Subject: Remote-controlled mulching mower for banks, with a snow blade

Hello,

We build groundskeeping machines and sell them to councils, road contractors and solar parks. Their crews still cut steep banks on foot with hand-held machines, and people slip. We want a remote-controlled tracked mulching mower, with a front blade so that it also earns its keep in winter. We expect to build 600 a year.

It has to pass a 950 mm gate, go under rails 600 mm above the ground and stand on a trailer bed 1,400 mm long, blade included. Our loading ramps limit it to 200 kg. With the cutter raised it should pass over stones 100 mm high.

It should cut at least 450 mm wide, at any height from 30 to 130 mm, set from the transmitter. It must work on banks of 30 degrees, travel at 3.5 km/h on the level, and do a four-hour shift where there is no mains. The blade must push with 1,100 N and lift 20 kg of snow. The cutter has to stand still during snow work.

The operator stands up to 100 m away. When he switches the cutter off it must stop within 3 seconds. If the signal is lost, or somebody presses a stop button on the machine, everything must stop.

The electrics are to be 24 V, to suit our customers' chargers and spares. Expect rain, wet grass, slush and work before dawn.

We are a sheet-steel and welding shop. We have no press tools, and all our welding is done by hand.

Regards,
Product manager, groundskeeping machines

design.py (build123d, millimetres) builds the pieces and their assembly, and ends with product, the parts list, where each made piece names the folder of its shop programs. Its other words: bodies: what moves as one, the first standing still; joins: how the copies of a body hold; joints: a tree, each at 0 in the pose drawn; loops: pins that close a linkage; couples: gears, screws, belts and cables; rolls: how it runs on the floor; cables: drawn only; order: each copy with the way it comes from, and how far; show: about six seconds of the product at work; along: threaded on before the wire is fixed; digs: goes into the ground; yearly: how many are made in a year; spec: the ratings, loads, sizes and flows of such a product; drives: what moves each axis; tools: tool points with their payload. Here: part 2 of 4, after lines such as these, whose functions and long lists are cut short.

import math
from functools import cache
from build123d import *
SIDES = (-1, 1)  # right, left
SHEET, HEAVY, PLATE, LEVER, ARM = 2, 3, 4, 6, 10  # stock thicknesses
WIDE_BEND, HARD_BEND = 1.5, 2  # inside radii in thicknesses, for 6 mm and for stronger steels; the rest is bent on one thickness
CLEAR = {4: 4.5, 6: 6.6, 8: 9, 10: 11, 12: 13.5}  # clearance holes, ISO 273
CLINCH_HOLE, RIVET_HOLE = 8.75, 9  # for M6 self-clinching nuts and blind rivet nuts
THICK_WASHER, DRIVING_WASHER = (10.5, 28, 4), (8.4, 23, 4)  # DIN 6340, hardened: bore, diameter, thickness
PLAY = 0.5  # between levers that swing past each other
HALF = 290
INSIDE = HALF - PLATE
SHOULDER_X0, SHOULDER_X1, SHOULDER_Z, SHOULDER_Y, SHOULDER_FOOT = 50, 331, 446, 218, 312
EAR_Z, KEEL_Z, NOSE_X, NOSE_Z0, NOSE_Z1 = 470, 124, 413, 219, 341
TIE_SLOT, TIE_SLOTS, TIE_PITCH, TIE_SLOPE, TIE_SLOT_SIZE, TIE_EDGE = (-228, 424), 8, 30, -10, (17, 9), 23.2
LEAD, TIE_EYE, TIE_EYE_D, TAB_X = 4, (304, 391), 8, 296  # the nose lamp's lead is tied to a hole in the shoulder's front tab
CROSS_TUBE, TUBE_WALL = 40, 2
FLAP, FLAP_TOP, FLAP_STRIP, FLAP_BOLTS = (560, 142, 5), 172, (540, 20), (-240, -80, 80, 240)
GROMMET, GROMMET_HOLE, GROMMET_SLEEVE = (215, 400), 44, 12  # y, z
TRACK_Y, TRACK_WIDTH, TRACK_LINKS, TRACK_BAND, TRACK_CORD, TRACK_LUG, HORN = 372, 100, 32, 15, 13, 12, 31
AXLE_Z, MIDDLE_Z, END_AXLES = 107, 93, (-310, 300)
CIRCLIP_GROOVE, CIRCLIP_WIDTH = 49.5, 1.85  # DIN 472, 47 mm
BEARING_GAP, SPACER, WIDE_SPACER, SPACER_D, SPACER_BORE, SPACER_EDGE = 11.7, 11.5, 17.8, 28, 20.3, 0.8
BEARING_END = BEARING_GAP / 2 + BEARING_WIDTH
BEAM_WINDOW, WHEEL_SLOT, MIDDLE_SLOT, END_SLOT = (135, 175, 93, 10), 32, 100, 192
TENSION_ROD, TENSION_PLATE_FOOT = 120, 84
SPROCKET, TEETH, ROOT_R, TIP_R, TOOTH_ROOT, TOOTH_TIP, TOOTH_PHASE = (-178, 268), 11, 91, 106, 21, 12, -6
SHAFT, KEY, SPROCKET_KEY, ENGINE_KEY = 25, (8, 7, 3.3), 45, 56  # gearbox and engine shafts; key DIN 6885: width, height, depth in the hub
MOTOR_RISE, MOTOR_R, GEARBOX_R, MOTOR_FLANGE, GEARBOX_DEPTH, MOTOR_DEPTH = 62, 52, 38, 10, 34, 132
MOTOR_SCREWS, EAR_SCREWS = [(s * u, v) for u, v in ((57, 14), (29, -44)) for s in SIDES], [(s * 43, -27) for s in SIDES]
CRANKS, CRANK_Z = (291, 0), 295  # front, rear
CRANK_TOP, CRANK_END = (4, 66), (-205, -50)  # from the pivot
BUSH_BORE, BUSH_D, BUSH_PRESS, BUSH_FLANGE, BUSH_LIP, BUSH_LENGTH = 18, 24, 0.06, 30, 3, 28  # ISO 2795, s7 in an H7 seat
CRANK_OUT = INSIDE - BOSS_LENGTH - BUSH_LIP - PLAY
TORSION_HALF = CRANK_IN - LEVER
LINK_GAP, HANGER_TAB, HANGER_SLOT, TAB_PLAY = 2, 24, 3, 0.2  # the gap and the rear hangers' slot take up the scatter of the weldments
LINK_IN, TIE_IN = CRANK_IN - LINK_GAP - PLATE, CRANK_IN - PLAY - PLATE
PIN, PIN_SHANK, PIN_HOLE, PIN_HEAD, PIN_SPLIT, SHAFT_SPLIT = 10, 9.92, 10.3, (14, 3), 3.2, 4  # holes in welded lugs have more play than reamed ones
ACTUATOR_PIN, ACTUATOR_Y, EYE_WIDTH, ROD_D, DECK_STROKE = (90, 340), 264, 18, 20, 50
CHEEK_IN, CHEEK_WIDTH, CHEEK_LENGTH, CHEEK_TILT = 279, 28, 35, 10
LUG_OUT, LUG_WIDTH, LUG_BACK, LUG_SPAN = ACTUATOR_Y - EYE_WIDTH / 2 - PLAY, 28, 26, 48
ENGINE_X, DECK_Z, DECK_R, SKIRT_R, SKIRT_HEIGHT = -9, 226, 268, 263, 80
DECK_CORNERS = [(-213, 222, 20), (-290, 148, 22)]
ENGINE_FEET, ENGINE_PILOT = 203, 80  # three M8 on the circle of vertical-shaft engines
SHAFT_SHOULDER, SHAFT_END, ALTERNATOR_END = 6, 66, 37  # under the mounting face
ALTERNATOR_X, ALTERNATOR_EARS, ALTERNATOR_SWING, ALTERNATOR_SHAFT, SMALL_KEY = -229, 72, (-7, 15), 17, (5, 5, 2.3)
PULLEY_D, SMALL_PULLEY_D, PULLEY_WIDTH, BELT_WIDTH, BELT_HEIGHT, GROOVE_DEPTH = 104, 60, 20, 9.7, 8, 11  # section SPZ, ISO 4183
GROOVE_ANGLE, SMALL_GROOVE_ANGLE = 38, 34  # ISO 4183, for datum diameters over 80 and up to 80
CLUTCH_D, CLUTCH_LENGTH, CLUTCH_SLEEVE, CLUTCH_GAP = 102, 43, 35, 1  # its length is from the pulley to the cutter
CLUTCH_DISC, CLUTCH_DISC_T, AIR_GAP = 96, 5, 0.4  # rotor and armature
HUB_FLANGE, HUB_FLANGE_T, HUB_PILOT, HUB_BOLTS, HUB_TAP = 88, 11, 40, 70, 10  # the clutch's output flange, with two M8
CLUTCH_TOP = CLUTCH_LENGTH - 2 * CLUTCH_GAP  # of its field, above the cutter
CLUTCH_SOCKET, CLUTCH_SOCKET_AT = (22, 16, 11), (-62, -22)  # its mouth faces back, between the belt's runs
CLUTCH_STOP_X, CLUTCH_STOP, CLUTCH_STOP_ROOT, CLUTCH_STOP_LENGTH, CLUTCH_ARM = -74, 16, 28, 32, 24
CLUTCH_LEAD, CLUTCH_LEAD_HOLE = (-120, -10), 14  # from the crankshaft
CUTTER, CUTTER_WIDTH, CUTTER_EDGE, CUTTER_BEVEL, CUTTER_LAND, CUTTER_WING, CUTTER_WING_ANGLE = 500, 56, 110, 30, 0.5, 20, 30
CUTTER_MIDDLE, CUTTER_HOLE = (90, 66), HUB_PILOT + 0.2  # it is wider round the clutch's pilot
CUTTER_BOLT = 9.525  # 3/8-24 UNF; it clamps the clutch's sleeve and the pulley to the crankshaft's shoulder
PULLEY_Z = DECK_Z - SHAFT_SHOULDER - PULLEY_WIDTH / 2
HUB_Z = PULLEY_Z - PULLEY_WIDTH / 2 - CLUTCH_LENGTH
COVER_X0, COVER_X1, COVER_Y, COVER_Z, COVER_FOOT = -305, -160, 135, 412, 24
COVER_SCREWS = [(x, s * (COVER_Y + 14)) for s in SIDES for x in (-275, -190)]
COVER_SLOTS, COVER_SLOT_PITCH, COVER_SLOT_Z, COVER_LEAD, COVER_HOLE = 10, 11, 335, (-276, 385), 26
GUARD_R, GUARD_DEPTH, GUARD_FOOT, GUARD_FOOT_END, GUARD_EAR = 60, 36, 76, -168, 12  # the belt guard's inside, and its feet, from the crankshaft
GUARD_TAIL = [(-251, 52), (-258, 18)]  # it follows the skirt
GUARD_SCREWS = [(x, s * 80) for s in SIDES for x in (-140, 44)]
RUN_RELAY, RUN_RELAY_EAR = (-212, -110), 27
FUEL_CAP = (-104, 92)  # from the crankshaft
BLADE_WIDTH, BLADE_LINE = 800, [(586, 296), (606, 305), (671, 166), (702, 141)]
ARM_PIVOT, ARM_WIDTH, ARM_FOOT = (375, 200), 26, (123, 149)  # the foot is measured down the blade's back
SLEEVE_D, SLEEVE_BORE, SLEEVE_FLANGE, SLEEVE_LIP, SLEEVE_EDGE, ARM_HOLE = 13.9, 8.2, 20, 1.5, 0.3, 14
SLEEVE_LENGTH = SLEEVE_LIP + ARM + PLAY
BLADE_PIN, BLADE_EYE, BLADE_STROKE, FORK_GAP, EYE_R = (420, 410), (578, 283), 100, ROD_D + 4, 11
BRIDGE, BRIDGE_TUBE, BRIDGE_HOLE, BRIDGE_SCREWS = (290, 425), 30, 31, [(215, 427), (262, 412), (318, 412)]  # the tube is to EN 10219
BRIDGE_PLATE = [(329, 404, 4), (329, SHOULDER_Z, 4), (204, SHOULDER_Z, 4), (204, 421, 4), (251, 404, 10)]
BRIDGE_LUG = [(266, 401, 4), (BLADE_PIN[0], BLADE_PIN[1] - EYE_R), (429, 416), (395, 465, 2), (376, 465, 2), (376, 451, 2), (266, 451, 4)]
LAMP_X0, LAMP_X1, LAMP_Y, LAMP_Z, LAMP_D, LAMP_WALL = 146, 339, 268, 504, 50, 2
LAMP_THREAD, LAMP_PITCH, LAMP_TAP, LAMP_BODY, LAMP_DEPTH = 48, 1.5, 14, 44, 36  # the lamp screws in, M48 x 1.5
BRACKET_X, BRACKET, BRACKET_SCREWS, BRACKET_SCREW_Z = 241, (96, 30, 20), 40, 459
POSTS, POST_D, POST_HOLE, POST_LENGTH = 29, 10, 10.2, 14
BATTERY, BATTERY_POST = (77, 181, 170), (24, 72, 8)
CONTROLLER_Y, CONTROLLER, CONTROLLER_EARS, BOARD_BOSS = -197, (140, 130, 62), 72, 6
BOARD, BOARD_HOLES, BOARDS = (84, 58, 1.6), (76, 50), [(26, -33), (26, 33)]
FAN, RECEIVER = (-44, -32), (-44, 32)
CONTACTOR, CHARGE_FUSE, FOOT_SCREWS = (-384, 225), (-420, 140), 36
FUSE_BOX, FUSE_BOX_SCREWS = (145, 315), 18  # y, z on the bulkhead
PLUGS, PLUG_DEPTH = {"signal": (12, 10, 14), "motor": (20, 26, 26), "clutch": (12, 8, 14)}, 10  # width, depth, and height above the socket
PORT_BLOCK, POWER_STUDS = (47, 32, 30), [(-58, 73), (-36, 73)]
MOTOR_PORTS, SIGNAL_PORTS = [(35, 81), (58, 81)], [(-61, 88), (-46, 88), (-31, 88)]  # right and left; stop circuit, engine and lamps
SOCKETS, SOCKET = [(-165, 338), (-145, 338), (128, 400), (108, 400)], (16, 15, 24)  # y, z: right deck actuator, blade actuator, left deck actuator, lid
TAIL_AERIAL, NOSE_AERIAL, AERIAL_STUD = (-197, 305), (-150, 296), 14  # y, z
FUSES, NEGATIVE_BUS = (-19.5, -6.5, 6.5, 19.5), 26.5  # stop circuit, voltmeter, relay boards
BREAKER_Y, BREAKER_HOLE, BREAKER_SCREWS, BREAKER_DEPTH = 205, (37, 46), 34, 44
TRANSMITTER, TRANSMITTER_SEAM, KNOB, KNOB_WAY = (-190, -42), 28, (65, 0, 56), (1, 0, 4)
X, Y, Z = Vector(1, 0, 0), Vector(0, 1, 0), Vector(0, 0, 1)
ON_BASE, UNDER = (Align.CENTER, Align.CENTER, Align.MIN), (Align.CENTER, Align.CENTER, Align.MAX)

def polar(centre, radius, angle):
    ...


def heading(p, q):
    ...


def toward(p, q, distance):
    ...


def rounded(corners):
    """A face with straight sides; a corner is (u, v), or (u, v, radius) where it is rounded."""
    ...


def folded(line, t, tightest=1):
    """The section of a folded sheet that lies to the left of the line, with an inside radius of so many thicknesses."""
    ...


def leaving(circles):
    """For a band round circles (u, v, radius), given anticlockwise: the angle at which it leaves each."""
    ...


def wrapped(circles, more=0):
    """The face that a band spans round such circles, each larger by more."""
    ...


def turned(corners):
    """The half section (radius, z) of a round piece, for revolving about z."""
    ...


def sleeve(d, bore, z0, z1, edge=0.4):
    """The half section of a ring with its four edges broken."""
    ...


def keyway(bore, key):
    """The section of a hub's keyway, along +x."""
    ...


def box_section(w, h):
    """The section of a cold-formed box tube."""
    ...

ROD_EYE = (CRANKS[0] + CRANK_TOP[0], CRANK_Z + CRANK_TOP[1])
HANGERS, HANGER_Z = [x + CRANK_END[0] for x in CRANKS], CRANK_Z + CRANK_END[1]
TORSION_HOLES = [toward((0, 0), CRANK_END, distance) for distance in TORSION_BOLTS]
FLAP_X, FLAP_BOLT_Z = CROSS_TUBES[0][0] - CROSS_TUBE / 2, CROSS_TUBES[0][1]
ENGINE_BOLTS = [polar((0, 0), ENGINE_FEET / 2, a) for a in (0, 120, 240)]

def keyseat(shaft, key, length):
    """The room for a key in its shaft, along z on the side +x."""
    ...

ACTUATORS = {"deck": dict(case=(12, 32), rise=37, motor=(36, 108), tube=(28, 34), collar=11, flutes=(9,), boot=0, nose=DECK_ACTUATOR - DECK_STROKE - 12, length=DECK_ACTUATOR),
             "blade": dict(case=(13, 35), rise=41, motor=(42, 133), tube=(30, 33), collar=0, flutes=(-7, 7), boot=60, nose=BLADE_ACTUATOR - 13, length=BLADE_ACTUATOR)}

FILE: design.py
CASE_HALF, CASE_R, CASE_COVER, BOOT = 20, 16, 6, 14  # the gear case with its rear cover, and the height of the lead's boot
NOSE_CAP, UNIT_SCREW = 9, 12  # M3 screws, half of each in its thread


def actuator_screws(kind):
    """The heads of the screws that hold motor and tube to the gear case, and the cap to the tube, by the part that they hold."""
    a, grip, corners = ACTUATORS[kind], UNIT_SCREW / 2, [(s * 9.5, s * 13) for s in SIDES]
    back = lambda places: [Plane((a["case"][1] - grip, y, z), z_dir=-X) for y, z in places]
    return {"motor": back([(s * 12, a["rise"]) for s in SIDES]), "tube": back(corners), "cap": [Plane((a["nose"] - NOSE_CAP + grip, y, z), z_dir=X) for y, z in corners]}


def screw_seat():
    """The counterbore and the clearance hole of one of those screws."""
    with BuildPart() as seat:
        revolve(turned([(0, 20), (2.9, 20), (2.9, 0), (1.7, 0), (1.7, -UNIT_SCREW / 2), (0, -UNIT_SCREW / 2)]), Axis.Z)
    return seat.part


@cache
def make_actuator_case(kind):
    """Gear case with the rear eye at the origin; the rod runs along +x, and the motor lies above it."""
    a = ACTUATORS[kind]
    (x0, x1), top = a["case"], a["rise"] + a["motor"][0] / 2
    outline = rounded([(-CASE_HALF, -18, 8), (CASE_HALF, -18, 8), (CASE_HALF, top + 1, CASE_R), (-CASE_HALF, top + 1, CASE_R)])
    with BuildPart() as case:
        extrude(Plane.YZ.offset(x0) * outline, amount=x1 - x0)
        fillet(case.faces().sort_by(Axis.X)[0].edges(), 2)
        with BuildSketch(Plane.YZ.offset(x0 + CASE_COVER)):  # the cover's seam
            add(outline)
            offset(amount=-0.6, mode=Mode.SUBTRACT)
        extrude(amount=0.6, mode=Mode.SUBTRACT)
        with BuildSketch(Plane.XZ):
            Circle(10)
            Rectangle(x0 + 1, 20, align=(Align.MIN, Align.CENTER))
            Circle(PIN / 2, mode=Mode.SUBTRACT)
        extrude(amount=EYE_WIDTH / 2, both=True)
        add(boot_seat(kind) * make_actuator_boot(), mode=Mode.SUBTRACT)
        with Locations(*actuator_screws(kind)["motor"], *actuator_screws(kind)["tube"]):
            add(screw_seat(), mode=Mode.SUBTRACT)
    return case.part


def boot_seat(kind):
    """On the gear case's top, or so many degrees round its right corner."""
    a = ACTUATORS[kind]
    centre = (sum(a["case"]) / 2, (CASE_R - CASE_HALF) * bool(a["boot"]), a["rise"] + a["motor"][0] / 2 + 1 - CASE_R)
    return Pos(centre) * Rot(a["boot"], 0, 0) * Pos(0, 0, CASE_R)


@cache
def make_actuator_boot():
    """The ribbed strain relief of the lead; its collar is caught in the gear case."""
    ribs = [(r - k / 3, z + k * BOOT / 4) for k in range(4) for r, z in ((5, 0), (5, 2), (4, 2), (4, BOOT / 4))]
    with BuildPart() as boot:
        revolve(turned([(0, -5), (3, -5), (3, -3), (2, -3), (2, 0), *ribs, (0, BOOT)]), Axis.Z)
    return boot.part


@cache
def make_actuator_tube(kind):
    a = ACTUATORS[kind]
    with BuildPart() as tube:
        with BuildSketch(Plane.YZ.offset(a["case"][1])):
            RectangleRounded(*a["tube"], 6)
            with Locations(*[(s * a["tube"][0] / 2, z) for s in SIDES for z in a["flutes"]]):
                Circle(len(a["flutes"]), mode=Mode.SUBTRACT)
        extrude(amount=a["nose"] - NOSE_CAP - a["case"][1])
        if a["collar"]:
            with BuildSketch(Plane.YZ.offset(a["case"][1])):
                RectangleRounded(a["tube"][0] + 4, a["tube"][1] + 2, 7)
            extrude(amount=a["collar"])
        with Locations(Plane.YZ.offset(a["nose"])):
            Hole(ROD_D / 2 + 0.1, a["nose"])
        with Locations(*actuator_screws(kind)["tube"], *actuator_screws(kind)["cap"]):
            Hole(1.5, UNIT_SCREW + 3)
    return tube.part


@cache
def make_actuator_cap(kind):
    a = ACTUATORS[kind]
    with BuildPart() as cap:
        with BuildSketch(Plane.YZ.offset(a["nose"])):
            RectangleRounded(*a["tube"], 6)
            Circle(ROD_D / 2 + 0.05, mode=Mode.SUBTRACT)
        extrude(amount=-NOSE_CAP)
        with Locations(*actuator_screws(kind)["cap"]):
            add(screw_seat(), mode=Mode.SUBTRACT)
    return cap.part


@cache
def make_actuator_motor(kind):
    a = ACTUATORS[kind]
    r, length = a["motor"][0] / 2, a["motor"][1] - a["case"][1]
    profile = [(0, 0), (r, 0), (r, 8), (r - 0.6, 8), (r - 0.6, length - 5), (r, length - 5), (r, length, 2), (7, length), (6, length + 3), (0, length + 3)]
    with BuildPart() as motor:
        revolve(Plane.XZ * Pos(a["case"][1], a["rise"]) * rounded([(z, u, *rest) for u, z, *rest in profile]), Axis((0, 0, a["rise"]), X))
        with Locations(*actuator_screws(kind)["motor"]):
            Hole(1.5, UNIT_SCREW + 3)
        with Locations(*[Plane((a["motor"][1], 0, a["rise"] + s * (r - 5)), z_dir=X) for s in SIDES]):
            Cone(2.7, 2, 2, align=ON_BASE)  # the heads of its own tie screws
    return motor.part


@cache
def make_actuator_rod(kind):
    a = ACTUATORS[kind]
    start, end = a["case"][1] + (DECK_STROKE if kind == "deck" else 0), a["length"] + 10
    with BuildPart() as rod:
        revolve(rounded([(start, 0), (end, 0), (end, ROD_D / 2, 2), (start, ROD_D / 2)]), Axis.X)
        with Locations((a["length"], 0, 0)):
            Cylinder(PIN / 2, ROD_D, rotation=(90, 0, 0), mode=Mode.SUBTRACT)
    return rod.part


# ---------------------------------------------------------------- deck


@cache
def make_deck_plate():
    """The crankshaft is at the origin, the top face at z = 0."""
    corners = [(x - ENGINE_X, y, r) for x, y, r in DECK_CORNERS]
    pivot = (ALTERNATOR_X - ENGINE_X, ALTERNATOR_EARS)
    with BuildPart() as plate:
        with BuildSketch():
            add(wrapped([(0, 0, DECK_R), *corners, *[(x, -y, r) for x, y, r in corners[::-1]]]))
            clinched = [(x - ENGINE_X, y) for x, y in (*COVER_SCREWS, polar(RUN_RELAY, RUN_RELAY_EAR, 0))] + GUARD_SCREWS
            for d, places in ((ENGINE_PILOT + PLAY, [(0, 0)]), (CLEAR[8], [*ENGINE_BOLTS, pivot]), (CLINCH_HOLE, clinched), (CLUTCH_LEAD_HOLE, [CLUTCH_LEAD])):
                with Locations(*places):
                    Circle(d / 2, mode=Mode.SUBTRACT)
            tight, slack = ALTERNATOR_SWING
            for radius, width in ((ALTERNATOR_EARS, 40), (2 * ALTERNATOR_EARS, CLEAR[8])):  # the alternator swings to tension the belt
                SlotArc(Edge.make_three_point_arc(*[polar(pivot, radius, a - 90) for a in (tight, 0, slack)]), width, mode=Mode.SUBTRACT)
            with Locations(*[(x - ENGINE_X, s * (LINK_IN + PLATE / 2)) for x in HANGERS for s in SIDES]):
                Rectangle(HANGER_TAB + TAB_PLAY, PLATE + TAB_PLAY, mode=Mode.SUBTRACT)
            with Locations((CLUTCH_STOP_X, 0)):
                Rectangle(CLUTCH_STOP + TAB_PLAY, PLATE + TAB_PLAY, mode=Mode.SUBTRACT)
        extrude(amount=-PLATE)
    return plate.part


@cache
def make_deck_skirt():
    with BuildPart() as skirt:
        with BuildSketch():
            Circle(SKIRT_R)
            Circle(SKIRT_R - HEAVY, mode=Mode.SUBTRACT)
        extrude(amount=SKIRT_HEIGHT)
    return skirt.part


def hanger(slot):
    """Its tab locates it in the deck plate."""
    low = DECK_Z - HANGER_Z
    with BuildPart() as lug:
        with BuildSketch(Plane.XZ):
            add(rounded([(-22, low), (22, low), (11, 15, 10), (-11, 15, 10)]))
            with Locations((0, low)):
                Rectangle(HANGER_TAB, 2 * PLATE)
            if slot:
                SlotCenterToCenter(slot, PIN_HOLE, mode=Mode.SUBTRACT)
            else:
                Circle(PIN_HOLE / 2, mode=Mode.SUBTRACT)
        extrude(amount=PLATE / 2, both=True)
    return lug.part


@cache
def make_hanger():
    return hanger(0)


@cache
def make_rear_hanger():
    return hanger(HANGER_SLOT)


@cache
def make_belt_guard():
    """A pan that shuts belt and pulleys off from the cutter. The crankshaft is at the origin, the deck's underside at z = 0."""
    r, floor, outer, relief, tail = GUARD_R, -GUARD_DEPTH, GUARD_R + SHEET, 3 * SHEET, GUARD_TAIL[0][0]
    ear = GUARD_SCREWS[-1][1] + GUARD_EAR
    side = [(tail, outer), *GUARD_TAIL]
    with BuildPart() as guard:
        extrude(Plane.YZ.offset(r - PLAY) * folded([(ear, 0), (r, 0), (r, floor), (-r, floor), (-r, 0), (-ear, 0)], SHEET), amount=-SKIRT_R - r)
        with BuildSketch():
            add(rounded([(r, -GUARD_FOOT), (r, GUARD_FOOT), (tail, GUARD_FOOT), *side, *[(x, -y) for x, y in side[::-1]], (tail, -GUARD_FOOT)]))
            with Locations(*GUARD_SCREWS):
                RectangleRounded(2 * GUARD_EAR, 2 * GUARD_EAR, 6)
                Circle(CLEAR[6] / 2, mode=Mode.SUBTRACT)
        extrude(amount=floor - SHEET, mode=Mode.INTERSECT)
        with Locations((GUARD_FOOT_END, 0, 0)):  # room for the alternator's bolts
            Box(SKIRT_R, 2 * ear, 2 * SHEET + PLAY, align=(Align.MAX, Align.CENTER, Align.MAX), mode=Mode.SUBTRACT)
        with Locations((outer, 0, floor - SHEET)):  # corner reliefs
            Box(2 * relief, 2 * outer, relief, align=ON_BASE, mode=Mode.SUBTRACT)
        extrude(Plane.XZ * folded([(r, -1), (r, floor), (outer - 2 * relief, floor)], SHEET), amount=outer - relief, both=True)
        with Locations((0, 0, floor)):
            Hole(CLUTCH_D / 2 + CLUTCH_GAP, SHEET)
    return guard.part


@cache
def make_alternator_cover():
    """Its feet stand on z = 0."""
    top, inner, end, relief = COVER_Z - DECK_Z - SHEET, COVER_Y - SHEET, COVER_Y + COVER_FOOT, 3 * SHEET
    middle = (COVER_X0 + COVER_X1) / 2
    with BuildPart() as cover:
        extrude(Plane.YZ.offset(COVER_X1) * folded([(-end, 0), (-inner, 0), (-inner, top), (inner, top), (inner, 0), (end, 0)], SHEET), amount=COVER_X0 + SHEET + PLAY - COVER_X1)
        with BuildSketch(Plane.XY.offset(top + SHEET)):  # corner reliefs
            with Locations((COVER_X0, 0)):
                Rectangle(2 * relief, 2 * COVER_Y)
        extrude(amount=-relief, mode=Mode.SUBTRACT)
        extrude(Plane.XZ * folded([(COVER_X0 + SHEET, SHEET), (COVER_X0 + SHEET, top), (COVER_X0 + 2 * relief, top)], SHEET), amount=COVER_Y - relief, both=True)
        with BuildSketch(Plane.XZ):
            with Locations((middle, COVER_SLOT_Z - DECK_Z)):
                with GridLocations(COVER_SLOT_PITCH, 0, COVER_SLOTS, 1):
                    SlotOverall(40, 5, rotation=90)
        extrude(amount=COVER_Y, both=True, mode=Mode.SUBTRACT)
        with Locations(Plane((COVER_LEAD[0], COVER_Y, COVER_LEAD[1] - DECK_Z), z_dir=Y)):
            Hole(COVER_HOLE / 2, SHEET)
        with Locations(*[(x, y, SHEET) for x, y in COVER_SCREWS]):
            Hole(CLEAR[6] / 2, SHEET)
    return cover.part


def groove_section(d, angle):
    """The V-groove of a pulley, from its lower lip to its upper."""
    r, narrow = d / 2, BELT_WIDTH / 2 - GROOVE_DEPTH * math.tan(math.radians(angle / 2))
    return [(r, -BELT_WIDTH / 2), (r - GROOVE_DEPTH, -narrow), (r - GROOVE_DEPTH, narrow), (r, BELT_WIDTH / 2)]


def pulley(d, angle, bore, key):
    with BuildPart() as body:
        revolve(sleeve(d, bore, -PULLEY_WIDTH / 2, PULLEY_WIDTH / 2, 0.6), Axis.Z)
        revolve(turned(groove_section(d, angle)), Axis.Z, mode=Mode.SUBTRACT)
        extrude(keyway(bore, key), amount=PULLEY_WIDTH / 2, both=True, mode=Mode.SUBTRACT)
    return body.part


@cache
def make_engine_pulley():
    return pulley(PULLEY_D, GROOVE_ANGLE, SHAFT, KEY)


@cache
def make_alternator_pulley():
    return pulley(SMALL_PULLEY_D, SMALL_GROOVE_ANGLE, ALTERNATOR_SHAFT, SMALL_KEY)


@cache
def make_belt():
    pulleys = [(0, 0, PULLEY_D / 2), (ALTERNATOR_X - ENGINE_X, 0, SMALL_PULLEY_D / 2)]
    narrow = BELT_WIDTH / 2 - BELT_HEIGHT * math.tan(math.radians(GROOVE_ANGLE / 2))
    section = rounded([(PULLEY_D / 2, -BELT_WIDTH / 2), (PULLEY_D / 2, BELT_WIDTH / 2), (PULLEY_D / 2 - BELT_HEIGHT, narrow), (PULLEY_D / 2 - BELT_HEIGHT, -narrow)])
    with BuildPart() as belt:
        sweep(Rot(0, 0, leaving(pulleys)[0]) * (Plane.XZ * section), wrapped(pulleys).wire())
    return belt.part


CLUTCH_MOUTH = Plane((*CLUTCH_SOCKET_AT, CLUTCH_TOP - CLUTCH_SOCKET[2] / 2), x_dir=Y, z_dir=-X)
ARMATURE_TOP = HUB_FLANGE_T + CLUTCH_DISC_T
ROTOR_TOP = ARMATURE_TOP + AIR_GAP + CLUTCH_DISC_T


@cache
def make_clutch_field():
    """Coil, dust cover and brake ring, on a bearing on the rotor's sleeve. The cutter's seat is z = 0 for all three parts of the clutch."""
    r, bore, cover, ring = CLUTCH_D / 2, CLUTCH_SLEEVE / 2 + 0.05, CLUTCH_DISC / 2 + CLUTCH_GAP, HUB_FLANGE / 2 + CLUTCH_GAP
    face, foot = ROTOR_TOP + AIR_GAP, HUB_FLANGE_T - PLATE
    with BuildPart() as field:
        revolve(turned([(bore, face), (cover, face), (cover, HUB_FLANGE_T), (ring, HUB_FLANGE_T), (ring, foot), (r, foot, 2), (r, CLUTCH_TOP), (bore, CLUTCH_TOP)]), Axis.Z)
        with BuildSketch(Plane.XY.offset(CLUTCH_TOP)):  # the torque arm floats on the stop, so that nothing strains the bearing
            with Locations((CLUTCH_STOP_X, 0)):
                RectangleRounded(2 * CLUTCH_STOP, CLUTCH_ARM, 6)
                Rectangle(-CLUTCH_STOP_X - ring, CLUTCH_ARM, align=(Align.MIN, Align.CENTER))
                Rectangle(CLUTCH_STOP + 2 * CLUTCH_GAP, PLATE + 2 * CLUTCH_GAP, mode=Mode.SUBTRACT)
        extrude(amount=-HEAVY)
        nose = plug_nose("clutch")
        with Locations(CLUTCH_MOUTH):
            Box(*CLUTCH_SOCKET[1:], CLUTCH_SOCKET[0], align=UNDER)
            add(nose, mode=Mode.SUBTRACT)
    return field.part


@cache
def make_clutch_rotor():
    """Keyed to the crankshaft; the floor of its bore stays clear of the shaft's end."""
    r, bore, hole, disc, face = CLUTCH_SLEEVE / 2, SHAFT / 2, THICK_WASHER[0] / 2, CLUTCH_DISC / 2, ROTOR_TOP - CLUTCH_DISC_T
    floor = DECK_Z - SHAFT_END - HUB_Z - CLUTCH_GAP
    with BuildPart() as rotor:
        revolve(turned([(hole, -PLATE), (r, -PLATE), (r, face), (disc, face), (disc, ROTOR_TOP), (r, ROTOR_TOP), (r, CLUTCH_LENGTH),
                        (bore + 0.6, CLUTCH_LENGTH), (bore, CLUTCH_LENGTH - 0.6), (bore, floor), (hole, floor)]), Axis.Z)
        extrude(Plane.XY.offset(floor) * keyway(SHAFT, KEY), amount=CLUTCH_LENGTH, mode=Mode.SUBTRACT)
    return rotor.part


@cache
def make_clutch_flange():
    """Armature and output flange, on a bearing on the rotor's sleeve. Leaf springs press the armature on the brake ring until the coil lifts it to the rotor."""
    bore, pilot, flange, disc, end = CLUTCH_SLEEVE / 2 + 0.05, HUB_PILOT / 2, HUB_FLANGE / 2, CLUTCH_DISC / 2, PLAY - PLATE
    with BuildPart() as output:
        revolve(turned([(bore, end), (pilot - 0.5, end), (pilot, end + 0.5), (pilot, 0), (flange, 0), (flange, HUB_FLANGE_T), (disc, HUB_FLANGE_T),
                        (disc, ARMATURE_TOP), (bore, ARMATURE_TOP)]), Axis.Z)
        with GridLocations(HUB_BOLTS, 0, 2, 1):
            Cylinder(4, HUB_TAP, align=ON_BASE, mode=Mode.SUBTRACT)  # M8
    return output.part


@cache
def make_clutch_stop():
    """It takes the brake's torque. The deck's underside is z = 0; its tab ends short of the engine's seat."""
    finger, root = CLUTCH_STOP / 2, CLUTCH_STOP_ROOT / 2
    half = [(finger, PLATE - 1), (finger, 0), (root, 0), (root, -PLATE), (finger, -CLUTCH_STOP_LENGTH / 2, 10), (finger, -CLUTCH_STOP_LENGTH, 3)]
    with BuildPart() as stop:
        extrude(Plane.XZ * rounded(half + [(-x, *rest) for x, *rest in half[::-1]]), amount=PLATE / 2, both=True)
    return stop.part


def cutter_blank():
    """The cutter before its edges are ground. It turns clockwise seen from above; its underside is z = 0."""
    tip, half = CUTTER / 2, CUTTER_WIDTH / 2
    fold, root = half - 10, tip - CUTTER_EDGE + 20
    a, b = (v / 2 for v in CUTTER_MIDDLE)
    with BuildPart() as blank:
        with BuildSketch():
            add(rounded([(-tip, half), (-tip, 2 - fold), (-root, 2 - fold), (4 - root, 2 - fold), (34 - root, -half), (tip, -half),
                         (tip, fold - 2), (root, fold - 2), (root - 4, fold - 2), (root - 34, half)]))
            add(rounded([(-2 * a, -half), (-a, -b), (a, -b), (2 * a, -half), (2 * a, half), (a, b), (-a, b), (-2 * a, half)]))
            Circle(CUTTER_HOLE / 2, mode=Mode.SUBTRACT)
            with GridLocations(HUB_BOLTS, 0, 2, 1):
                Circle(CLEAR[8] / 2, mode=Mode.SUBTRACT)
        extrude(amount=PLATE)
        wing = Plane.YZ.offset(root) * folded([(0, 0), (fold + 4, 0), polar((fold + 4, 0), CUTTER_WING, CUTTER_WING_ANGLE)], PLATE, HARD_BEND)
        for turn in (0, 180):
            extrude(Rot(0, 0, turn) * wing, amount=tip - root - 4)
    return blank.part


@cache
def make_cutter():
    half = CUTTER_WIDTH / 2
    wedge = Plane.YZ.offset(CUTTER / 2) * rounded([(-half, CUTTER_LAND), (-half + (PLATE - CUTTER_LAND) / math.tan(math.radians(CUTTER_BEVEL)), PLATE), (-half, PLATE)])
    with BuildPart() as cutter:
        add(cutter_blank())
        for turn in (0, 180):
            extrude(Rot(0, 0, turn) * wedge, amount=-CUTTER_EDGE, mode=Mode.SUBTRACT)
    return cutter.part


SHROUD_Z0, SHROUD_Z1, STARTER_Z = 120, 204, 229  # above the engine's mounting face


@cache
def make_engine():
    """Crankcase, cylinder, muffler and air filter; the mounting face is z = 0, the cylinder points forward."""
    with BuildPart() as engine:
        revolve(turned([(0, -PLATE), (ENGINE_PILOT / 2, -PLATE), (ENGINE_PILOT / 2, 0), (84, 0), (92, 46), (97, 46), (97, 56), (92, 56), (88, SHROUD_Z0), (0, SHROUD_Z0)]), Axis.Z)
        for x, y in ENGINE_BOLTS:
            extrude(wrapped([(x, y, 13), (0.7 * x, 0.7 * y, 22)]), amount=26)
        with BuildSketch(Plane.YZ.offset(70)) as barrel:
            with Locations((0, 76)):
                RectangleRounded(76, 72, 14)
        extrude(amount=120)
        fillet(engine.faces().sort_by(Axis.X)[-1].edges(), 8)
        for x in range(98, 160, 10):  # cooling fins
            extrude(Plane.YZ.offset(x) * offset(barrel.sketch_local, 8, mode=Mode.PRIVATE), amount=3)
        for y0, y1, z0 in ((-148, -62, 30), (62, 148, 44)):  # muffler, air filter
            with BuildSketch(Plane.XZ.offset(-y0)):
                add(rounded([(84, z0, 16), (176, z0, 16), (176, SHROUD_Z0 - 4, 16), (84, SHROUD_Z0 - 4, 16)]))
            extrude(amount=y0 - y1)
        with Locations((140, 0, 78)):
            Cylinder(14, 130, rotation=(90, 0, 0))  # exhaust and inlet stubs
        with Locations((-42, -100, SHROUD_Z0)):
            Cylinder(27, 78, align=UNDER)  # starter motor
        with Locations((-20, 100, 40)):
            Cylinder(14, 66, align=ON_BASE)  # oil filler
        with Locations(*ENGINE_BOLTS):
            Cylinder(4, 22, align=ON_BASE, mode=Mode.SUBTRACT)
        Cylinder(16.05, 80, mode=Mode.SUBTRACT)
    return engine.part


@cache
def make_engine_shroud():
    """Fan shroud and fuel tank."""
    tank = [(150, -36, 48), (150, 36, 48), (20, 88, 62), (-98, 100, 48), (-98, -100, 48), (20, -88, 62)]
    crown = [(144, -26, 48), (144, 26, 48), (14, 72, 62), (-40, 30, 62), (-40, -30, 62), (14, -72, 62)]
    with BuildPart() as shroud:
        for plan, rows in ((tank, [(0, -12), (12, -3), (26, 0), (42, -1), (54, -6), (61, -16)]), (crown, [(50, 2), (68, -1), (78, -6), (SHROUD_Z1 - SHROUD_Z0, -13)])):
            loft([Pos(0, 0, SHROUD_Z0 + z) * wrapped(plan, more) for z, more in rows])
        with Locations((*FUEL_CAP, SHROUD_Z1)):
            Cylinder(24, 30, align=UNDER)  # filler neck
    return shroud.part


@cache
def make_engine_starter():
    """Recoil starter with its grille and grip."""
    with BuildPart() as starter:
        loft([Pos(0, 0, z) * wrapped([(0, 0, 84), (nose, -18, 34), (nose, 18, 34)], more) for z, nose, more in ((SHROUD_Z1, 138, 0), (SHROUD_Z1 + 12, 132, -3), (SHROUD_Z1 + 19, 112, -10))], ruled=True)
        revolve(turned([(0, SHROUD_Z1), (82, SHROUD_Z1), (79, STARTER_Z, 7), (34, STARTER_Z), (33, STARTER_Z - 1), (0, STARTER_Z - 1)]), Axis.Z)
        with BuildSketch(Plane.XY.offset(STARTER_Z)):
            with Locations((112, 0)):
                with GridLocations(11, 36, 5, 2):
                    SlotOverall(28, 5, rotation=90)
        extrude(amount=-12, mode=Mode.SUBTRACT)
        extrude(Plane.XY.offset(SHROUD_Z1 + 2) * wrapped([(-42, -58, 12), (-70, -104, 8)]), amount=17)  # rope guide
        extrude(Plane.XZ.offset(100) * rounded([(-92, SHROUD_Z1 - 22, 3), (-72, SHROUD_Z1 - 22, 3), (-66, SHROUD_Z1 + 2, 6), (-50, SHROUD_Z1 + 10, 3), (-56, SHROUD_Z1 + 23, 4), (-80, SHROUD_Z1 + 23, 8)]), amount=24)
    return starter.part


@cache
def make_fuel_cap():
    with BuildPart() as cap:
        revolve(turned([(0, 0), (29, 0), (29, STARTER_Z - SHROUD_Z1, 4), (0, STARTER_Z - SHROUD_Z1)]), Axis.Z)
        with PolarLocations(31, 12):
            Cylinder(4, 50, mode=Mode.SUBTRACT)
    return cap.part


ENGINE_KEY_Z = -(SHAFT_SHOULDER + SHAFT_END) / 2


@cache
def make_crankshaft():
    r = SHAFT / 2 - 0.01
    with BuildPart() as shaft:
        revolve(turned([(0, 39), (16, 39), (16, -SHAFT_SHOULDER), (r, -SHAFT_SHOULDER), (r, 1 - SHAFT_END), (r - 1, -SHAFT_END), (CUTTER_BOLT / 2, -SHAFT_END),
                        (CUTTER_BOLT / 2, 34 - SHAFT_END), (0, 34 - SHAFT_END)]), Axis.Z)
        add(Pos(0, 0, ENGINE_KEY_Z) * keyseat(SHAFT, KEY, ENGINE_KEY), mode=Mode.SUBTRACT)
    return shaft.part


ALTERNATOR_HEIGHT, ALTERNATOR_STUDS = 132, [(-30, 14), (-8, 32)]


@cache
def make_alternator():
    with BuildPart() as alternator:
        revolve(turned([(0, -PLATE), (18, -PLATE), (18, 0), (48, 0), (56, 14, 4), (56, 44), (54, 44), (54, 74), (56, 74), (56, 104), (50, 104), (48, ALTERNATOR_HEIGHT, 6), (0, ALTERNATOR_HEIGHT)]), Axis.Z)
        for s in SIDES:
            extrude(wrapped([(0, s * ALTERNATOR_EARS, 12), (0, s * 36, 22)]), amount=14)
        with Locations((0, 0, 89)):
            with PolarLocations(56, 16):
                Box(8, 6, 20, mode=Mode.SUBTRACT)  # cooling slots
        with Locations(*[(x, y, ALTERNATOR_HEIGHT) for x, y in ALTERNATOR_STUDS]):
            Cylinder(5, 10, align=ON_BASE)
        with Locations(*[(0, s * ALTERNATOR_EARS, 14) for s in SIDES]):
            Hole(4, 14)
        Cylinder(11.05, 80, mode=Mode.SUBTRACT)
    return alternator.part


@cache
def make_alternator_shaft():
    r, end = ALTERNATOR_SHAFT / 2 - 0.01, -SHAFT_SHOULDER - PULLEY_WIDTH + 1
    with BuildPart() as shaft:
        revolve(turned([(0, 39), (11, 39), (11, -SHAFT_SHOULDER), (r, -SHAFT_SHOULDER), (r, end + 0.5), (r - 0.5, end), (6, end), (6, 1 - ALTERNATOR_END), (5, -ALTERNATOR_END), (0, -ALTERNATOR_END)]), Axis.Z)
        add(Pos(0, 0, PULLEY_Z - DECK_Z) * keyseat(ALTERNATOR_SHAFT, SMALL_KEY, 14), mode=Mode.SUBTRACT)
    return shaft.part


# ---------------------------------------------------------------- blade


def blade_back(distance):
    """A point on the back of the blade, so far down from its top fold."""
    return toward(BLADE_LINE[1], BLADE_LINE[2], distance)


@cache
def make_blade():
    with BuildPart() as blade:
        extrude(Plane.XZ * folded(BLADE_LINE, PLATE, HARD_BEND), amount=BLADE_WIDTH / 2, both=True)
    return blade.part

@cache
def make_blade_arm():
    top, low = map(blade_back, ARM_FOOT)
    way = heading(ARM_PIVOT, blade_back(sum(ARM_FOOT) / 2))
    with BuildPart() as arm:
        with BuildSketch(Plane.XZ):
            add(rounded([polar(ARM_PIVOT, ARM_WIDTH / 2, way - 90), low, top, polar(ARM_PIVOT, ARM_WIDTH / 2, way + 90)]))
            with Locations(ARM_PIVOT):
                Circle(ARM_WIDTH / 2)
                Circle(ARM_HOLE / 2, mode=Mode.SUBTRACT)
        extrude(amount=ARM / 2, both=True)
    return arm.part


@cache
def make_arm_sleeve():
    """Its flange stands on the side plate, z = 0."""
    with BuildPart() as bush:
        revolve(sleeve(SLEEVE_D, SLEEVE_BORE, 0, SLEEVE_LENGTH, SLEEVE_EDGE), Axis.Z)
        revolve(sleeve(SLEEVE_FLANGE, SLEEVE_BORE, 0, SLEEVE_LIP, SLEEVE_EDGE), Axis.Z)
    return bush.part


@cache
def make_blade_lug():
    with BuildPart() as lug:
        with BuildSketch(Plane.XZ):
            add(rounded([polar(BLADE_EYE, EYE_R, 235), blade_back(66), blade_back(10), polar(BLADE_EYE, EYE_R, 94)]))
            with Locations(BLADE_EYE):
                Circle(EYE_R)
                Circle(PIN_HOLE / 2, mode=Mode.SUBTRACT)
        extrude(amount=PLATE / 2, both=True)
    return lug.part


@cache
def make_bridge_tube():
    with BuildPart() as tube:
        extrude(Plane.XZ * box_section(BRIDGE_TUBE, BRIDGE_TUBE), amount=SHOULDER_Y - PLATE, both=True)
    return tube.part


@cache
def make_bridge_plate():
    with BuildPart() as plate:
        with BuildSketch(Plane.XZ):
            add(rounded(BRIDGE_PLATE))
            with Locations(BRIDGE):
                Circle(4, mode=Mode.SUBTRACT)  # vents the tube
            with Locations(*BRIDGE_SCREWS):
                Circle(CLEAR[6] / 2, mode=Mode.SUBTRACT)
        extrude(amount=PLATE / 2, both=True)
    return plate.part


@cache
def make_bridge_lug():
    slack = (BRIDGE_HOLE - BRIDGE_TUBE) / 2
    with BuildPart() as lug:
        with BuildSketch(Plane.XZ):
            add(rounded(BRIDGE_LUG))
            with Locations(BLADE_PIN):
                Circle(EYE_R)
                Circle(PIN_HOLE / 2, mode=Mode.SUBTRACT)
            with Locations((BRIDGE[0] + slack, BRIDGE[1] - slack)):  # it is pushed against two sides of the tube for welding
                RectangleRounded(BRIDGE_HOLE, BRIDGE_HOLE, 1.5 * TUBE_WALL, mode=Mode.SUBTRACT)
        extrude(amount=PLATE / 2, both=True)
    return lug.part


# ---------------------------------------------------------------- lamps


@cache
def make_lamp_tube():
    with BuildPart() as tube:
        with BuildSketch(Plane.YZ.offset(LAMP_X0)):
            Circle(LAMP_D / 2)
            Circle(LAMP_D / 2 - LAMP_WALL, mode=Mode.SUBTRACT)
        extrude(amount=LAMP_X1 - LAMP_X0)
        with Locations(Plane.YZ.offset(LAMP_X1)):
            Hole(LAMP_THREAD / 2, LAMP_TAP)
        with Locations(*[(BRACKET_X + s * POSTS, 0, 0) for s in SIDES]):
            Cylinder(POST_HOLE / 2, LAMP_D, align=UNDER, mode=Mode.SUBTRACT)
    return tube.part


@cache
def make_lamp_post():
    with BuildPart() as post:
        Cylinder(POST_D / 2, POST_LENGTH, align=ON_BASE)
    return post.part


@cache
def make_lamp_bracket():
    """An angle with its corner on the x axis; the posts stand on the leg along +y, and the leg along +z is screwed to the side plate."""
    length, w, h = BRACKET
    with BuildPart() as angle:
        extrude(Plane.YZ * rounded([(0, 0), (w, 0), (w, HEAVY), (HEAVY, HEAVY), (HEAVY, h), (0, h)]), amount=length / 2, both=True)
        with Locations(*[(s * POSTS, INSIDE - LAMP_Y, HEAVY) for s in SIDES]):
            Hole(POST_HOLE / 2, HEAVY)
        with Locations(*[Plane((s * BRACKET_SCREWS, 0, EAR_Z - BRACKET_SCREW_Z), z_dir=-Y) for s in SIDES]):
            Hole(CLEAR[6] / 2, HEAVY)
    return angle.part


@cache
def make_spot_lamp():
    r, body, neck, screw = LAMP_D / 2, LAMP_BODY / 2, LAMP_THREAD / 2, LAMP_TAP - 4
    with BuildPart() as lamp:
        revolve(turned([(0, -LAMP_DEPTH), (body - 1, -LAMP_DEPTH), (body, 1 - LAMP_DEPTH), (body, -screw), (neck, -screw), (neck, 0),
                        (r, 0), (r, 18, 2), (r - 5, 18), (r - 6, 13), (0, 17)]), Axis.Z)
    return lamp.part


@cache
def make_tube_plug():
    r, bore = LAMP_D / 2, LAMP_D / 2 - LAMP_WALL
    ribs = [corner for z in (-14, -10, -6) for corner in ((bore - 1, z), (bore + 0.4, z + 2.5), (bore + 0.4, z + 3), (bore - 1, z + 3))]
    with BuildPart() as plug:
        revolve(turned([(0, 2), (r - 6, 2), (r - 6, -14), *ribs, (bore - 1, 0), (r + 1, 0), (r + 1, 2), (r, 2), (r, 3), (r + 0.5, 3), (r + 0.5, 5, 1.5), (0, 5)]), Axis.Z)
        with Locations((15, 0, 5)):
            Hole(2.5, 3)
    return plug.part


# ---------------------------------------------------------------- electrics


@cache
def make_battery():
    with BuildPart() as battery:
        with BuildSketch():
            RectangleRounded(*BATTERY[:2], 4)
        extrude(amount=BATTERY[2])
        fillet(battery.faces().sort_by(Axis.Z)[-1].edges(), 2)
        with Locations(*[(BATTERY_POST[0], s * BATTERY_POST[1], BATTERY[2]) for s in SIDES]):
            Cylinder(6, BATTERY_POST[2], align=ON_BASE)
    return battery.part


BOARD_SCREWS = [(x + u * BOARD_HOLES[0] / 2, y + v * BOARD_HOLES[1] / 2) for x, y in BOARDS for u in SIDES for v in SIDES]


def plug_nose(kind):
    """What of a plug stands in its socket, under z = 0: one corner is cut off as the key, and a barb latches it."""
    w, d = (v / 2 for v in PLUGS[kind][:2])
    with BuildPart() as nose:
        extrude(rounded([(-w, -d), (w, -d), (w, d - 3), (w - 3, d), (-w, d)]), amount=-PLUG_DEPTH)
        extrude(Plane.YZ * rounded([(d, -3), (d + PLAY, -3), (d, -6)]), amount=2, both=True)
    return nose.part


@cache
def make_plug(kind):
    with BuildPart() as plug:
        Box(*PLUGS[kind], align=ON_BASE)
        fillet(plug.edges().filter_by(Axis.Z), 1.5)
        add(plug_nose(kind))
    return plug.part


@cache
def make_socket():
    """Its mouth is at z = 0, its adhesive foot at -y."""
    with BuildPart() as socket:
        Box(*SOCKET, align=UNDER)
        add(plug_nose("signal"), mode=Mode.SUBTRACT)
    return socket.part


@cache
def make_controller():
    w, d, h = CONTROLLER
    with BuildPart() as box:
        with BuildSketch():
            RectangleRounded(w, d, 6)
        extrude(amount=h)
        with BuildSketch():
            SlotCenterToCenter(2 * CONTROLLER_EARS, 14, rotation=90)
            with GridLocations(0, 2 * CONTROLLER_EARS, 1, 2):
                Circle(CLEAR[6] / 2, mode=Mode.SUBTRACT)
        extrude(amount=SHEET)
        with Locations(*[(s * (w - PORT_BLOCK[0]) / 2, (d + PORT_BLOCK[1]) / 2 - 3, h) for s in SIDES]):
            Box(PORT_BLOCK[0], PORT_BLOCK[1] + 6, PORT_BLOCK[2], align=UNDER)
        with Locations(*[(x, y, h) for x, y in POWER_STUDS]):
            Cylinder(4, 12, align=ON_BASE)
        for kind, ports in (("motor", MOTOR_PORTS), ("signal", SIGNAL_PORTS)):
            nose = plug_nose(kind)
            with Locations(*[(x, y, h) for x, y in ports]):
                add(nose, mode=Mode.SUBTRACT)
        with Locations((*FAN, h)):
            Box(46, 46, 10, align=ON_BASE)
        with BuildSketch(Plane.XY.offset(h + 10)):  # fan guard
            with Locations(FAN):
                for r in (21, 16, 11):
                    Circle(r)
                    Circle(r - 3, mode=Mode.SUBTRACT)
        extrude(amount=-6, mode=Mode.SUBTRACT)
        with Locations(*[(x, y, h) for x, y in BOARD_SCREWS]):
            Cylinder(3, BOARD_BOSS, align=ON_BASE)
            Cylinder(1.5, BOARD_BOSS, align=ON_BASE, mode=Mode.SUBTRACT)
    return box.part


@cache
def make_relay_board():
    with BuildPart() as board:
        with BuildSketch():
            RectangleRounded(*BOARD[:2], 2)
            with GridLocations(*BOARD_HOLES, 2, 2):
                Circle(1.6, mode=Mode.SUBTRACT)
        extrude(amount=BOARD[2])
    return board.part


@cache
def make_receiver():
    with BuildPart() as receiver:
        Box(28, 46, 15, align=ON_BASE)
        fillet(receiver.edges().filter_by(Axis.Z), 3)
        with Locations((0, -17, 15)):
            Box(22, 8, 4, align=ON_BASE)  # servo plugs
        with Locations((-8, 17, 15), (8, 17, 15)):
            Cylinder(2.5, 6, align=ON_BASE)  # sockets for its two aerials
    return receiver.part


@cache
def make_aerial():
    """A low dome outside the steel hull, z = 0."""
    with BuildPart() as aerial:
        revolve(turned([(0, -AERIAL_STUD), (11, -AERIAL_STUD), (11, 0), (20, 0), (18, 14, 6), (0, 14)]), Axis.Z)
    return aerial.part


@cache
def make_run_relay():
    with BuildPart() as relay:
        with BuildSketch():
            RectangleRounded(30, 30, 3)
        extrude(amount=42)
        with BuildSketch():
            with Locations((RUN_RELAY_EAR / 2, 0)):
                SlotCenterToCenter(RUN_RELAY_EAR, 16)
            with Locations((RUN_RELAY_EAR, 0)):
                Circle(CLEAR[6] / 2, mode=Mode.SUBTRACT)
        extrude(amount=SHEET)
    return relay.part


def switchgear_foot():
    with BuildSketch() as foot:
        RectangleRounded(2 * FOOT_SCREWS + 18, 30, 5)
        with GridLocations(2 * FOOT_SCREWS, 0, 2, 1):
            Circle(CLEAR[6] / 2, mode=Mode.SUBTRACT)
    return foot.sketch


@cache
def make_contactor():
    with BuildPart() as contactor:
        extrude(switchgear_foot(), amount=SHEET)
        revolve(turned([(0, 0), (24, 0), (24, 62, 4), (0, 62)]), Axis.Z)
        with Locations((-12, 0, 62), (12, 0, 62)):
            Cylinder(4, 12, align=ON_BASE)
        with Locations((0, -15, 62), (0, 15, 62)):
            Cylinder(2, 7, align=ON_BASE)
    return contactor.part


@cache
def make_charge_fuse():
    with BuildPart() as holder:
        extrude(switchgear_foot(), amount=SHEET)
        with BuildSketch():
            RectangleRounded(54, 26, 4)
        extrude(amount=22)
        with Locations((-15, 0, 22), (15, 0, 22)):
            Cylinder(3, 10, align=ON_BASE)
    return holder.part


@cache
def make_fuse_box():
    with BuildPart() as box:
        with BuildSketch():
            RectangleRounded(54, 60, 4)
        extrude(amount=28)
        with Locations(*[(s * FUSE_BOX_SCREWS, 0) for s in SIDES]):
            Cylinder(2, 10, align=ON_BASE, mode=Mode.SUBTRACT)
        with Locations((0, 0, 28)):
            with Locations(*[(0, y) for y in FUSES]):
                Box(19, 5, 9, align=ON_BASE)  # blade fuses
    return box.part


@cache
def make_breaker():
    """Its shoulders lie under the tray's ledge, on z = 0."""
    w, h = (v - 1 for v in BREAKER_HOLE)
    with BuildPart() as breaker:
        Box(w, 2 * BREAKER_SCREWS + 14, BREAKER_DEPTH, align=UNDER)
        Box(w, h, 30, align=ON_BASE)
        extrude(Plane.YZ * rounded([(-8, 30), (8, 30), (15, 42, 2), (9, 45, 2)]), amount=w / 2 - 2, both=True)  # lever
        with Locations(*[(0, s * BREAKER_SCREWS, 0) for s in SIDES]):
            Hole(2, 10)
    return breaker.part


PANEL_BODY = 34


def panel_unit(head):
    """A 22 mm control with that half section in front of the panel, z = 0, and its terminals behind."""
    with BuildPart() as unit:
        revolve(turned([(0, -PANEL_BODY), (10, -PANEL_BODY), (10, -14), (11, -14), (11, 0), *head]), Axis.Z)
    return unit.part


@cache
def make_stop_button():
    return panel_unit([(15, 0), (15, 8), (9, 8), (9, 15), (20, 15), (20, 23, 4), (0, 27)])


@cache
def make_main_switch():
    with BuildPart() as switch:
        add(panel_unit([(15, 0), (15, 12, 2), (0, 12)]))
        extrude(Plane.XY.offset(12) * wrapped([(0, -11, 4), (0, 11, 3)]), amount=14)
    return switch.part


@cache
def make_voltmeter():
    return panel_unit([(14.5, 0), (14.5, 9, 1), (0, 9)])


@cache
def make_nose_lamp():
    return panel_unit([(14.5, 0), (14.5, 3, 1), (10, 3), (0, 5)])


@cache
def make_panel_nut():
    with BuildPart() as nut:
        with BuildSketch():
            RegularPolygon(13.5, 6, major_radius=False)
            Circle(11, mode=Mode.SUBTRACT)
        extrude(amount=8)
    return nut.part


@cache
def make_grommet(hole, t=SHEET):
    """Its sleeve points to -z."""
    r, lip = hole / 2, t / 2 + 3
    half = [(r + 3, lip, 1.5), (r + 3, t / 2), (r, t / 2)]
    with BuildPart() as grommet:
        revolve(turned([(r - 4, lip, 1), *half, *[(u, -z, *rest) for u, z, *rest in half[::-1]], (r - 2, -lip), (r - 2, -GROMMET_SLEEVE), (r - 4, -GROMMET_SLEEVE)]), Axis.Z)
    return grommet.part


@cache
def make_loom_tie(hole):
    """It draws the grommet's sleeve onto the cables, and takes their pull."""
    r = hole / 2 - 2
    with BuildPart() as tie:
        with BuildSketch(Plane.XY.offset(2 - GROMMET_SLEEVE)):
            Circle(r + 1)
            with Locations((r + 2.5, 0)):
                Rectangle(4.5, 6)
            Circle(r, mode=Mode.SUBTRACT)
        extrude(amount=3.6)
    return tie.part


LOOM = 12


@cache
def make_cable_tie():
    """It hangs in the slot at the origin, round the side plate's edge and the loom at +y."""
    low, wide = TIE_SLOT_SIZE[1] / 2, PLATE + LOOM + 1
    with BuildPart() as tie:
        with BuildSketch(Plane.YZ):
            add(rounded([(-1, low - 1, 1), (wide + 1, low - 1, 7), (wide + 1, TIE_EDGE + 1, 7), (-1, TIE_EDGE + 1, 1)]))
            add(rounded([(0, low), (wide, low, 6), (wide, TIE_EDGE, 6), (0, TIE_EDGE)]), mode=Mode.SUBTRACT)
        extrude(amount=1.8, both=True)
        with Locations((0, PLATE / 2, TIE_EDGE + 1)):
            Box(6, 6, 4.5, align=ON_BASE)
    return tie.part


@cache
def make_lead_tie():
    """It runs round the lead, which stands along z, and through the hole in the shoulder's tab at +x."""
    half = 1.8
    reach = LEAD / 2 + TIE_EYE[0] - TAB_X - math.sqrt((TIE_EYE_D / 2) ** 2 - half**2)
    with BuildPart() as tie:
        with BuildSketch():
            Circle(LEAD / 2 + 1)
            Rectangle(reach + 1, HEAVY + 2, align=(Align.MIN, Align.CENTER))
            with Locations((-5, 0)):
                Rectangle(5, 4)
            Circle(LEAD / 2, mode=Mode.SUBTRACT)
            Rectangle(reach, HEAVY, align=(Align.MIN, Align.CENTER), mode=Mode.SUBTRACT)
        extrude(amount=half, both=True)
    return tie.part


@cache
def make_transmitter():
    """It lies on its back, z = 0, with its head forward."""
    side = [(-85, 0, 8), (12, 0, 8), (66, 21, 8), (88, 26, 4), (88, 46, 4), (64, 60, 8), (-22, 52, 10), (-85, 32, 8)]
    plan = rounded([(-85, -70, 20), (50, -84, 30), (88, -52, 14), (88, 52, 14), (50, 84, 30), (-85, 70, 20)])
    with BuildPart() as body:
        extrude(Plane.XZ * rounded(side), amount=84, both=True)
        extrude(plan, amount=60, mode=Mode.INTERSECT)
        with BuildSketch(Plane.XY.offset(TRANSMITTER_SEAM)):  # the seam of its two shells
            Rectangle(200, 200)
            add(offset(plan, -1, mode=Mode.PRIVATE), mode=Mode.SUBTRACT)
        extrude(amount=1, mode=Mode.SUBTRACT)
        with Locations(*[(x, s * (79 + x / 10), 0) for s in SIDES for x in range(-58, -18, 8)]):
            Box(1, 3, 60, align=ON_BASE, mode=Mode.SUBTRACT)  # grips
        with Locations(*[Plane((62, s * 72, 36), z_dir=(1, s, 0)) for s in SIDES]):  # shoulder switches
            Cylinder(4.5, 3, align=ON_BASE)
            Cylinder(1.2, 18, align=ON_BASE)
        with Locations((12, -42, 50), (12, 42, 50)):
            Cylinder(22, 8, align=ON_BASE)  # gimbals
            Cylinder(3, 22, align=ON_BASE)  # sticks
        with Locations((52, -62, 55), (52, 62, 55), (56, -40, 55), (56, 40, 55)):
            Cylinder(1.8, 15, align=ON_BASE)  # switches
        with Locations(Plane(KNOB, z_dir=KNOB_WAY)):
            Cylinder(6.2, 6, align=ON_BASE, mode=Mode.SUBTRACT)
    return body.part


@cache
def make_transmitter_knob():
    """The star knob that clamps the aerial, on the transmitter's head."""
    with BuildPart() as knob:
        revolve(turned([(0, 0), (6, 0), (6, 8), (13, 9), (13, 19, 3), (0, 19)]), Axis.Z)
        with Locations((0, 0, 8.5)):
            with PolarLocations(15, 6):
                Cylinder(4.5, 12, align=ON_BASE, mode=Mode.SUBTRACT)
    return knob.part


# ---------------------------------------------------------------- standard parts

HEXAGON = {6: (10, 4, 5.2, 7), 8: (13, 5.3, 6.8, 9.2), CUTTER_BOLT: (14.3, 6, 0, 0), 10: (16, 6.4, 8.4, 11.4), 12: (18, 7.5, 10.8, 14.4), 16: (24, 10, 14.8, 19.6)}  # across flats; head, nut, lock nut


def hexagon(flats, height):
    r = flats / 2
    with BuildPart() as head:
        with BuildSketch():
            RegularPolygon(r, 6, major_radius=False)
        extrude(amount=height)
        revolve(turned([(0, 0), (r - 0.1, 0), (1.2 * r, 0.14 * r), (1.2 * r, height - 0.14 * r), (r - 0.1, height), (0, height)]), Axis.Z, mode=Mode.INTERSECT)
    return head.part


def shank(d, length):
    return turned([(0, 0), (d / 2, 0), (d / 2, 0.6 - length), (d / 2 - 0.6, -length), (0, -length)])


@cache
def make_bolt(d, length):
    with BuildPart() as bolt:
        add(hexagon(*HEXAGON[d][:2]))
        revolve(shank(d, length), Axis.Z)
    return bolt.part


@cache
def make_socket_screw(d, length, head, height, socket, dome=False):
    with BuildPart() as screw:
        crown = [(head / 2, 0.15 * height), (0.42 * head, 0.55 * height), (0.22 * head + 0.8, height)] if dome else [(head / 2, 0.9 * height), (0.45 * head, height)]
        revolve(turned([(0, 0), (head / 2, 0), *crown, (0, height)]), Axis.Z)
        revolve(shank(d, length), Axis.Z)
        with BuildSketch(Plane.XY.offset(height)):
            RegularPolygon(socket / 2, 6, major_radius=False)
        extrude(amount=-0.55 * height, mode=Mode.SUBTRACT)
    return screw.part


@cache
def make_nut(d, lock=True):
    flats, _, height, whole = HEXAGON[d]
    with BuildPart() as nut:
        add(hexagon(flats, height))
        if lock:
            with Locations((0, 0, height)):
                Cone(0.47 * flats, 0.4 * flats, whole - height, align=ON_BASE)
        Cylinder(d / 2, whole, align=ON_BASE, mode=Mode.SUBTRACT)
    return nut.part


@cache
def make_thin_nut(d):
    with BuildPart() as nut:
        add(hexagon(HEXAGON[d][0], d / 2))
        Cylinder(d / 2, d, align=ON_BASE, mode=Mode.SUBTRACT)
    return nut.part


@cache
def make_ring(bore, d, height):
    """A washer, or one ring of a ball bearing."""
    with BuildPart() as ring:
        Cylinder(d / 2, height, align=ON_BASE)
        Cylinder(bore / 2, height, align=ON_BASE, mode=Mode.SUBTRACT)
    return ring.part


@cache
def make_clinch_nut():
    with BuildPart() as nut:
        revolve(turned([(3, -0.9), (CLINCH_HOLE / 2, -0.9), (CLINCH_HOLE / 2, 0), (5.5, 0), (5.5, 4), (3, 4)]), Axis.Z)
    return nut.part


@cache
def make_rivet_nut():
    """As set in a tube's wall, with its thin head on z = 0."""
    r, bulb = RIVET_HOLE / 2, -TUBE_WALL
    with BuildPart() as nut:
        revolve(turned([(3, 0.5), (r + 0.75, 0.5), (r + 0.75, 0), (r, 0), (r, bulb), (r + 1.5, bulb), (r + 1.5, bulb - 2), (r, bulb - 2), (r, -11), (3, -11)]), Axis.Z)
    return nut.part


@cache
def make_tension_rod():
    with BuildPart() as rod:
        revolve(shank(12, TENSION_ROD), Axis.Z)
    return rod.part


@cache
def make_circlip():
    with BuildPart() as clip:
        with BuildSketch():
            Circle(CIRCLIP_GROOVE / 2)
            with Locations((1, 0)):
                Circle(CIRCLIP_GROOVE / 2 - 3.4, mode=Mode.SUBTRACT)
            Rectangle(CIRCLIP_GROOVE, 10, align=(Align.MIN, Align.CENTER), mode=Mode.SUBTRACT)
        extrude(amount=CIRCLIP_WIDTH - 0.1)
    return clip.part


@cache
def make_bush():
    """Its flange lies on z = 0, and the sleeve goes to +z."""
    a, b, end = BUSH_BORE / 2, (BUSH_D + BUSH_PRESS) / 2, BUSH_LENGTH - BUSH_LIP
    with BuildPart() as bush:
        revolve(turned([(a, -BUSH_LIP), (BUSH_FLANGE / 2, -BUSH_LIP), (BUSH_FLANGE / 2, 0), (b, 0), (b, end - 0.5), (b - 0.5, end), (a, end)]), Axis.Z)
    return bush.part


@cache
def make_clevis_pin(grip, length):
    """Its head lies on z = 0; the split pin's hole begins half a millimetre beyond the grip."""
    r, hole = PIN_SHANK / 2, grip + PLAY + PIN_SPLIT / 2
    with BuildPart() as pin:
        revolve(turned([(0, PIN_HEAD[1]), (PIN_HEAD[0] / 2, PIN_HEAD[1], 1), (PIN_HEAD[0] / 2, 0), (r, 0), (r, 1 - length), (r - 1, -length), (0, -length)]), Axis.Z)
        with Locations((0, 0, -hole)):
            Cylinder(PIN_SPLIT / 2, PIN, rotation=(0, 90, 0), mode=Mode.SUBTRACT)
    return pin.part


@cache
def make_split_pin(hole, shaft):
    """As set: through the shaft along x, the eye at -x, the legs bent apart."""
    r, out = hole / 2 - 0.15, shaft / 2 + 0.3
    with BuildPart() as pin:
        with Locations((-out - 2 * r, 0, 0)):
            Torus(1.5 * r, 0.6 * r)
        with BuildSketch(Plane.YZ.offset(-out - 0.6 * r)):
            Circle(r)
        extrude(amount=2 * out + 1.1 * r)
        with Locations((out + r / 2, 0, 0)):
            Box(r, shaft + 6, 1.6 * r)
    return pin.part


# ---------------------------------------------------------------- where the copies go


def at(point, way, turn=0):
    """A place whose z axis points along way; its x axis is forward (up, if way is), turned about way."""
    return Location(Plane(point, x_dir=Z if abs(Vector(way).X) > 0.9 else X, z_dir=way)) * Rot(0, 0, turn)


def across(xz, y, s, facing=1, angle=0):
    """A place on side s at the distance y from the middle; z points outward (facing 1) or inward, and x rises by angle."""
    return at((xz[0], s * y, xz[1]), s * facing * Y, -s * facing * angle)


def pitched(xz, y, angle):
    return Pos(xz[0], y, xz[1]) * Rot(0, -angle, 0)


def flipped(s):
    """Turns a right-hand piece round for the left side."""
    return Rot(0, 0, 90 + 90 * s)


def along(places, z, turned_over=False):
    return [p * Pos(0, 0, z) * Rot(180 * turned_over, 0, 0) for p in places]


END_WHEELS = [across((x, AXLE_Z), TRACK_Y, s) for s in SIDES for x in END_AXLES]
MIDDLE_WHEELS = [across((0, MIDDLE_Z), TRACK_Y, s) for s in SIDES]
WHEELS = END_WHEELS + MIDDLE_WHEELS
both_ends = lambda places, z: [p * Rot(a, 0, 0) * Pos(0, 0, z) for p in places for a in (0, 180)]
BEARINGS = [p * Pos(0, 0, z) for p in WHEELS for z in (-BEARING_END, BEARING_GAP / 2)]
FORKS = [Pos(x, s * TRACK_Y, AXLE_Z) * Rot(0, 0, 180 * (x < 0)) for s in SIDES for x in END_AXLES]
TENSION_PLATES = [at((math.copysign(BEAM_WINDOW[0] - LEVER / 2, x), s * TRACK_Y, AXLE_Z), math.copysign(1, x) * X) for s in SIDES for x in END_AXLES]
SPROCKETS = [across(SPROCKET, TRACK_Y, s, angle=TOOTH_PHASE) for s in SIDES]
GEARMOTORS = [Pos(SPROCKET[0], s * HALF, SPROCKET[1]) * flipped(s) * Rot(90, 0, 0) for s in SIDES]
MOTOR_BOLTS = [p * Pos(u, v, MOTOR_FLANGE - 5) for p in GEARMOTORS for u, v in MOTOR_SCREWS]
PIVOTS = [((x, CRANK_Z), s) for s in SIDES for x in CRANKS]  # right front, right rear, left front, left rear
on_crank = lambda pivot, point: (pivot[0] + point[0], pivot[1] + point[1])
LINK_GRIP, ROD_GRIP, EYE_GRIP, BLADE_GRIP = CRANK_OUT - LINK_IN, CHEEK_IN + LEVER - TIE_IN, HALF - LUG_OUT + PLATE, FORK_GAP + 2 * PLATE
CLEVIS_PINS = {"Link pin": (LINK_GRIP, 20), "Rod pin": (ROD_GRIP, 65), "Eye pin": (EYE_GRIP, 50), "Blade pin": (BLADE_GRIP, 40)}  # grip, stock length
LINK_PINS = [across(on_crank(p, CRANK_END), LINK_IN, s, -1) for p, s in PIVOTS] + [across(on_crank(p, CRANK_TOP), TIE_IN, s, -1) for p, s in PIVOTS[1::2]]
ROD_PINS = [across(ROD_EYE, TIE_IN, s, -1, -90) for s in SIDES]
EYE_PINS = [across(ACTUATOR_PIN, HALF, s, 1, 90) for s in SIDES]
BLADE_PINS = [across(p, BLADE_GRIP / 2, -1, 1, a) for p, a in ((BLADE_PIN, 180), (BLADE_EYE, -20))]
SPLIT_PINS = [p * Pos(0, 0, -grip - PLAY - PIN_SPLIT / 2) for pins, grip in ((LINK_PINS, LINK_GRIP), (ROD_PINS, ROD_GRIP), (EYE_PINS, EYE_GRIP), (BLADE_PINS, BLADE_GRIP)) for p in pins]
CRANK_SHAFTS = [across(p, CRANK_OUT, s) for p, s in PIVOTS]
TORSION_SEATS = [across(on_crank(p, hole), TORSION_HALF, s, -1) for p, s in PIVOTS[::2] for hole in TORSION_HOLES]
FLAP_SEAT = at((FLAP_X, 0, FLAP_BOLT_Z), -X)
FLAP_SEATS = [FLAP_SEAT * Pos(0, y, 0) for y in FLAP_BOLTS]
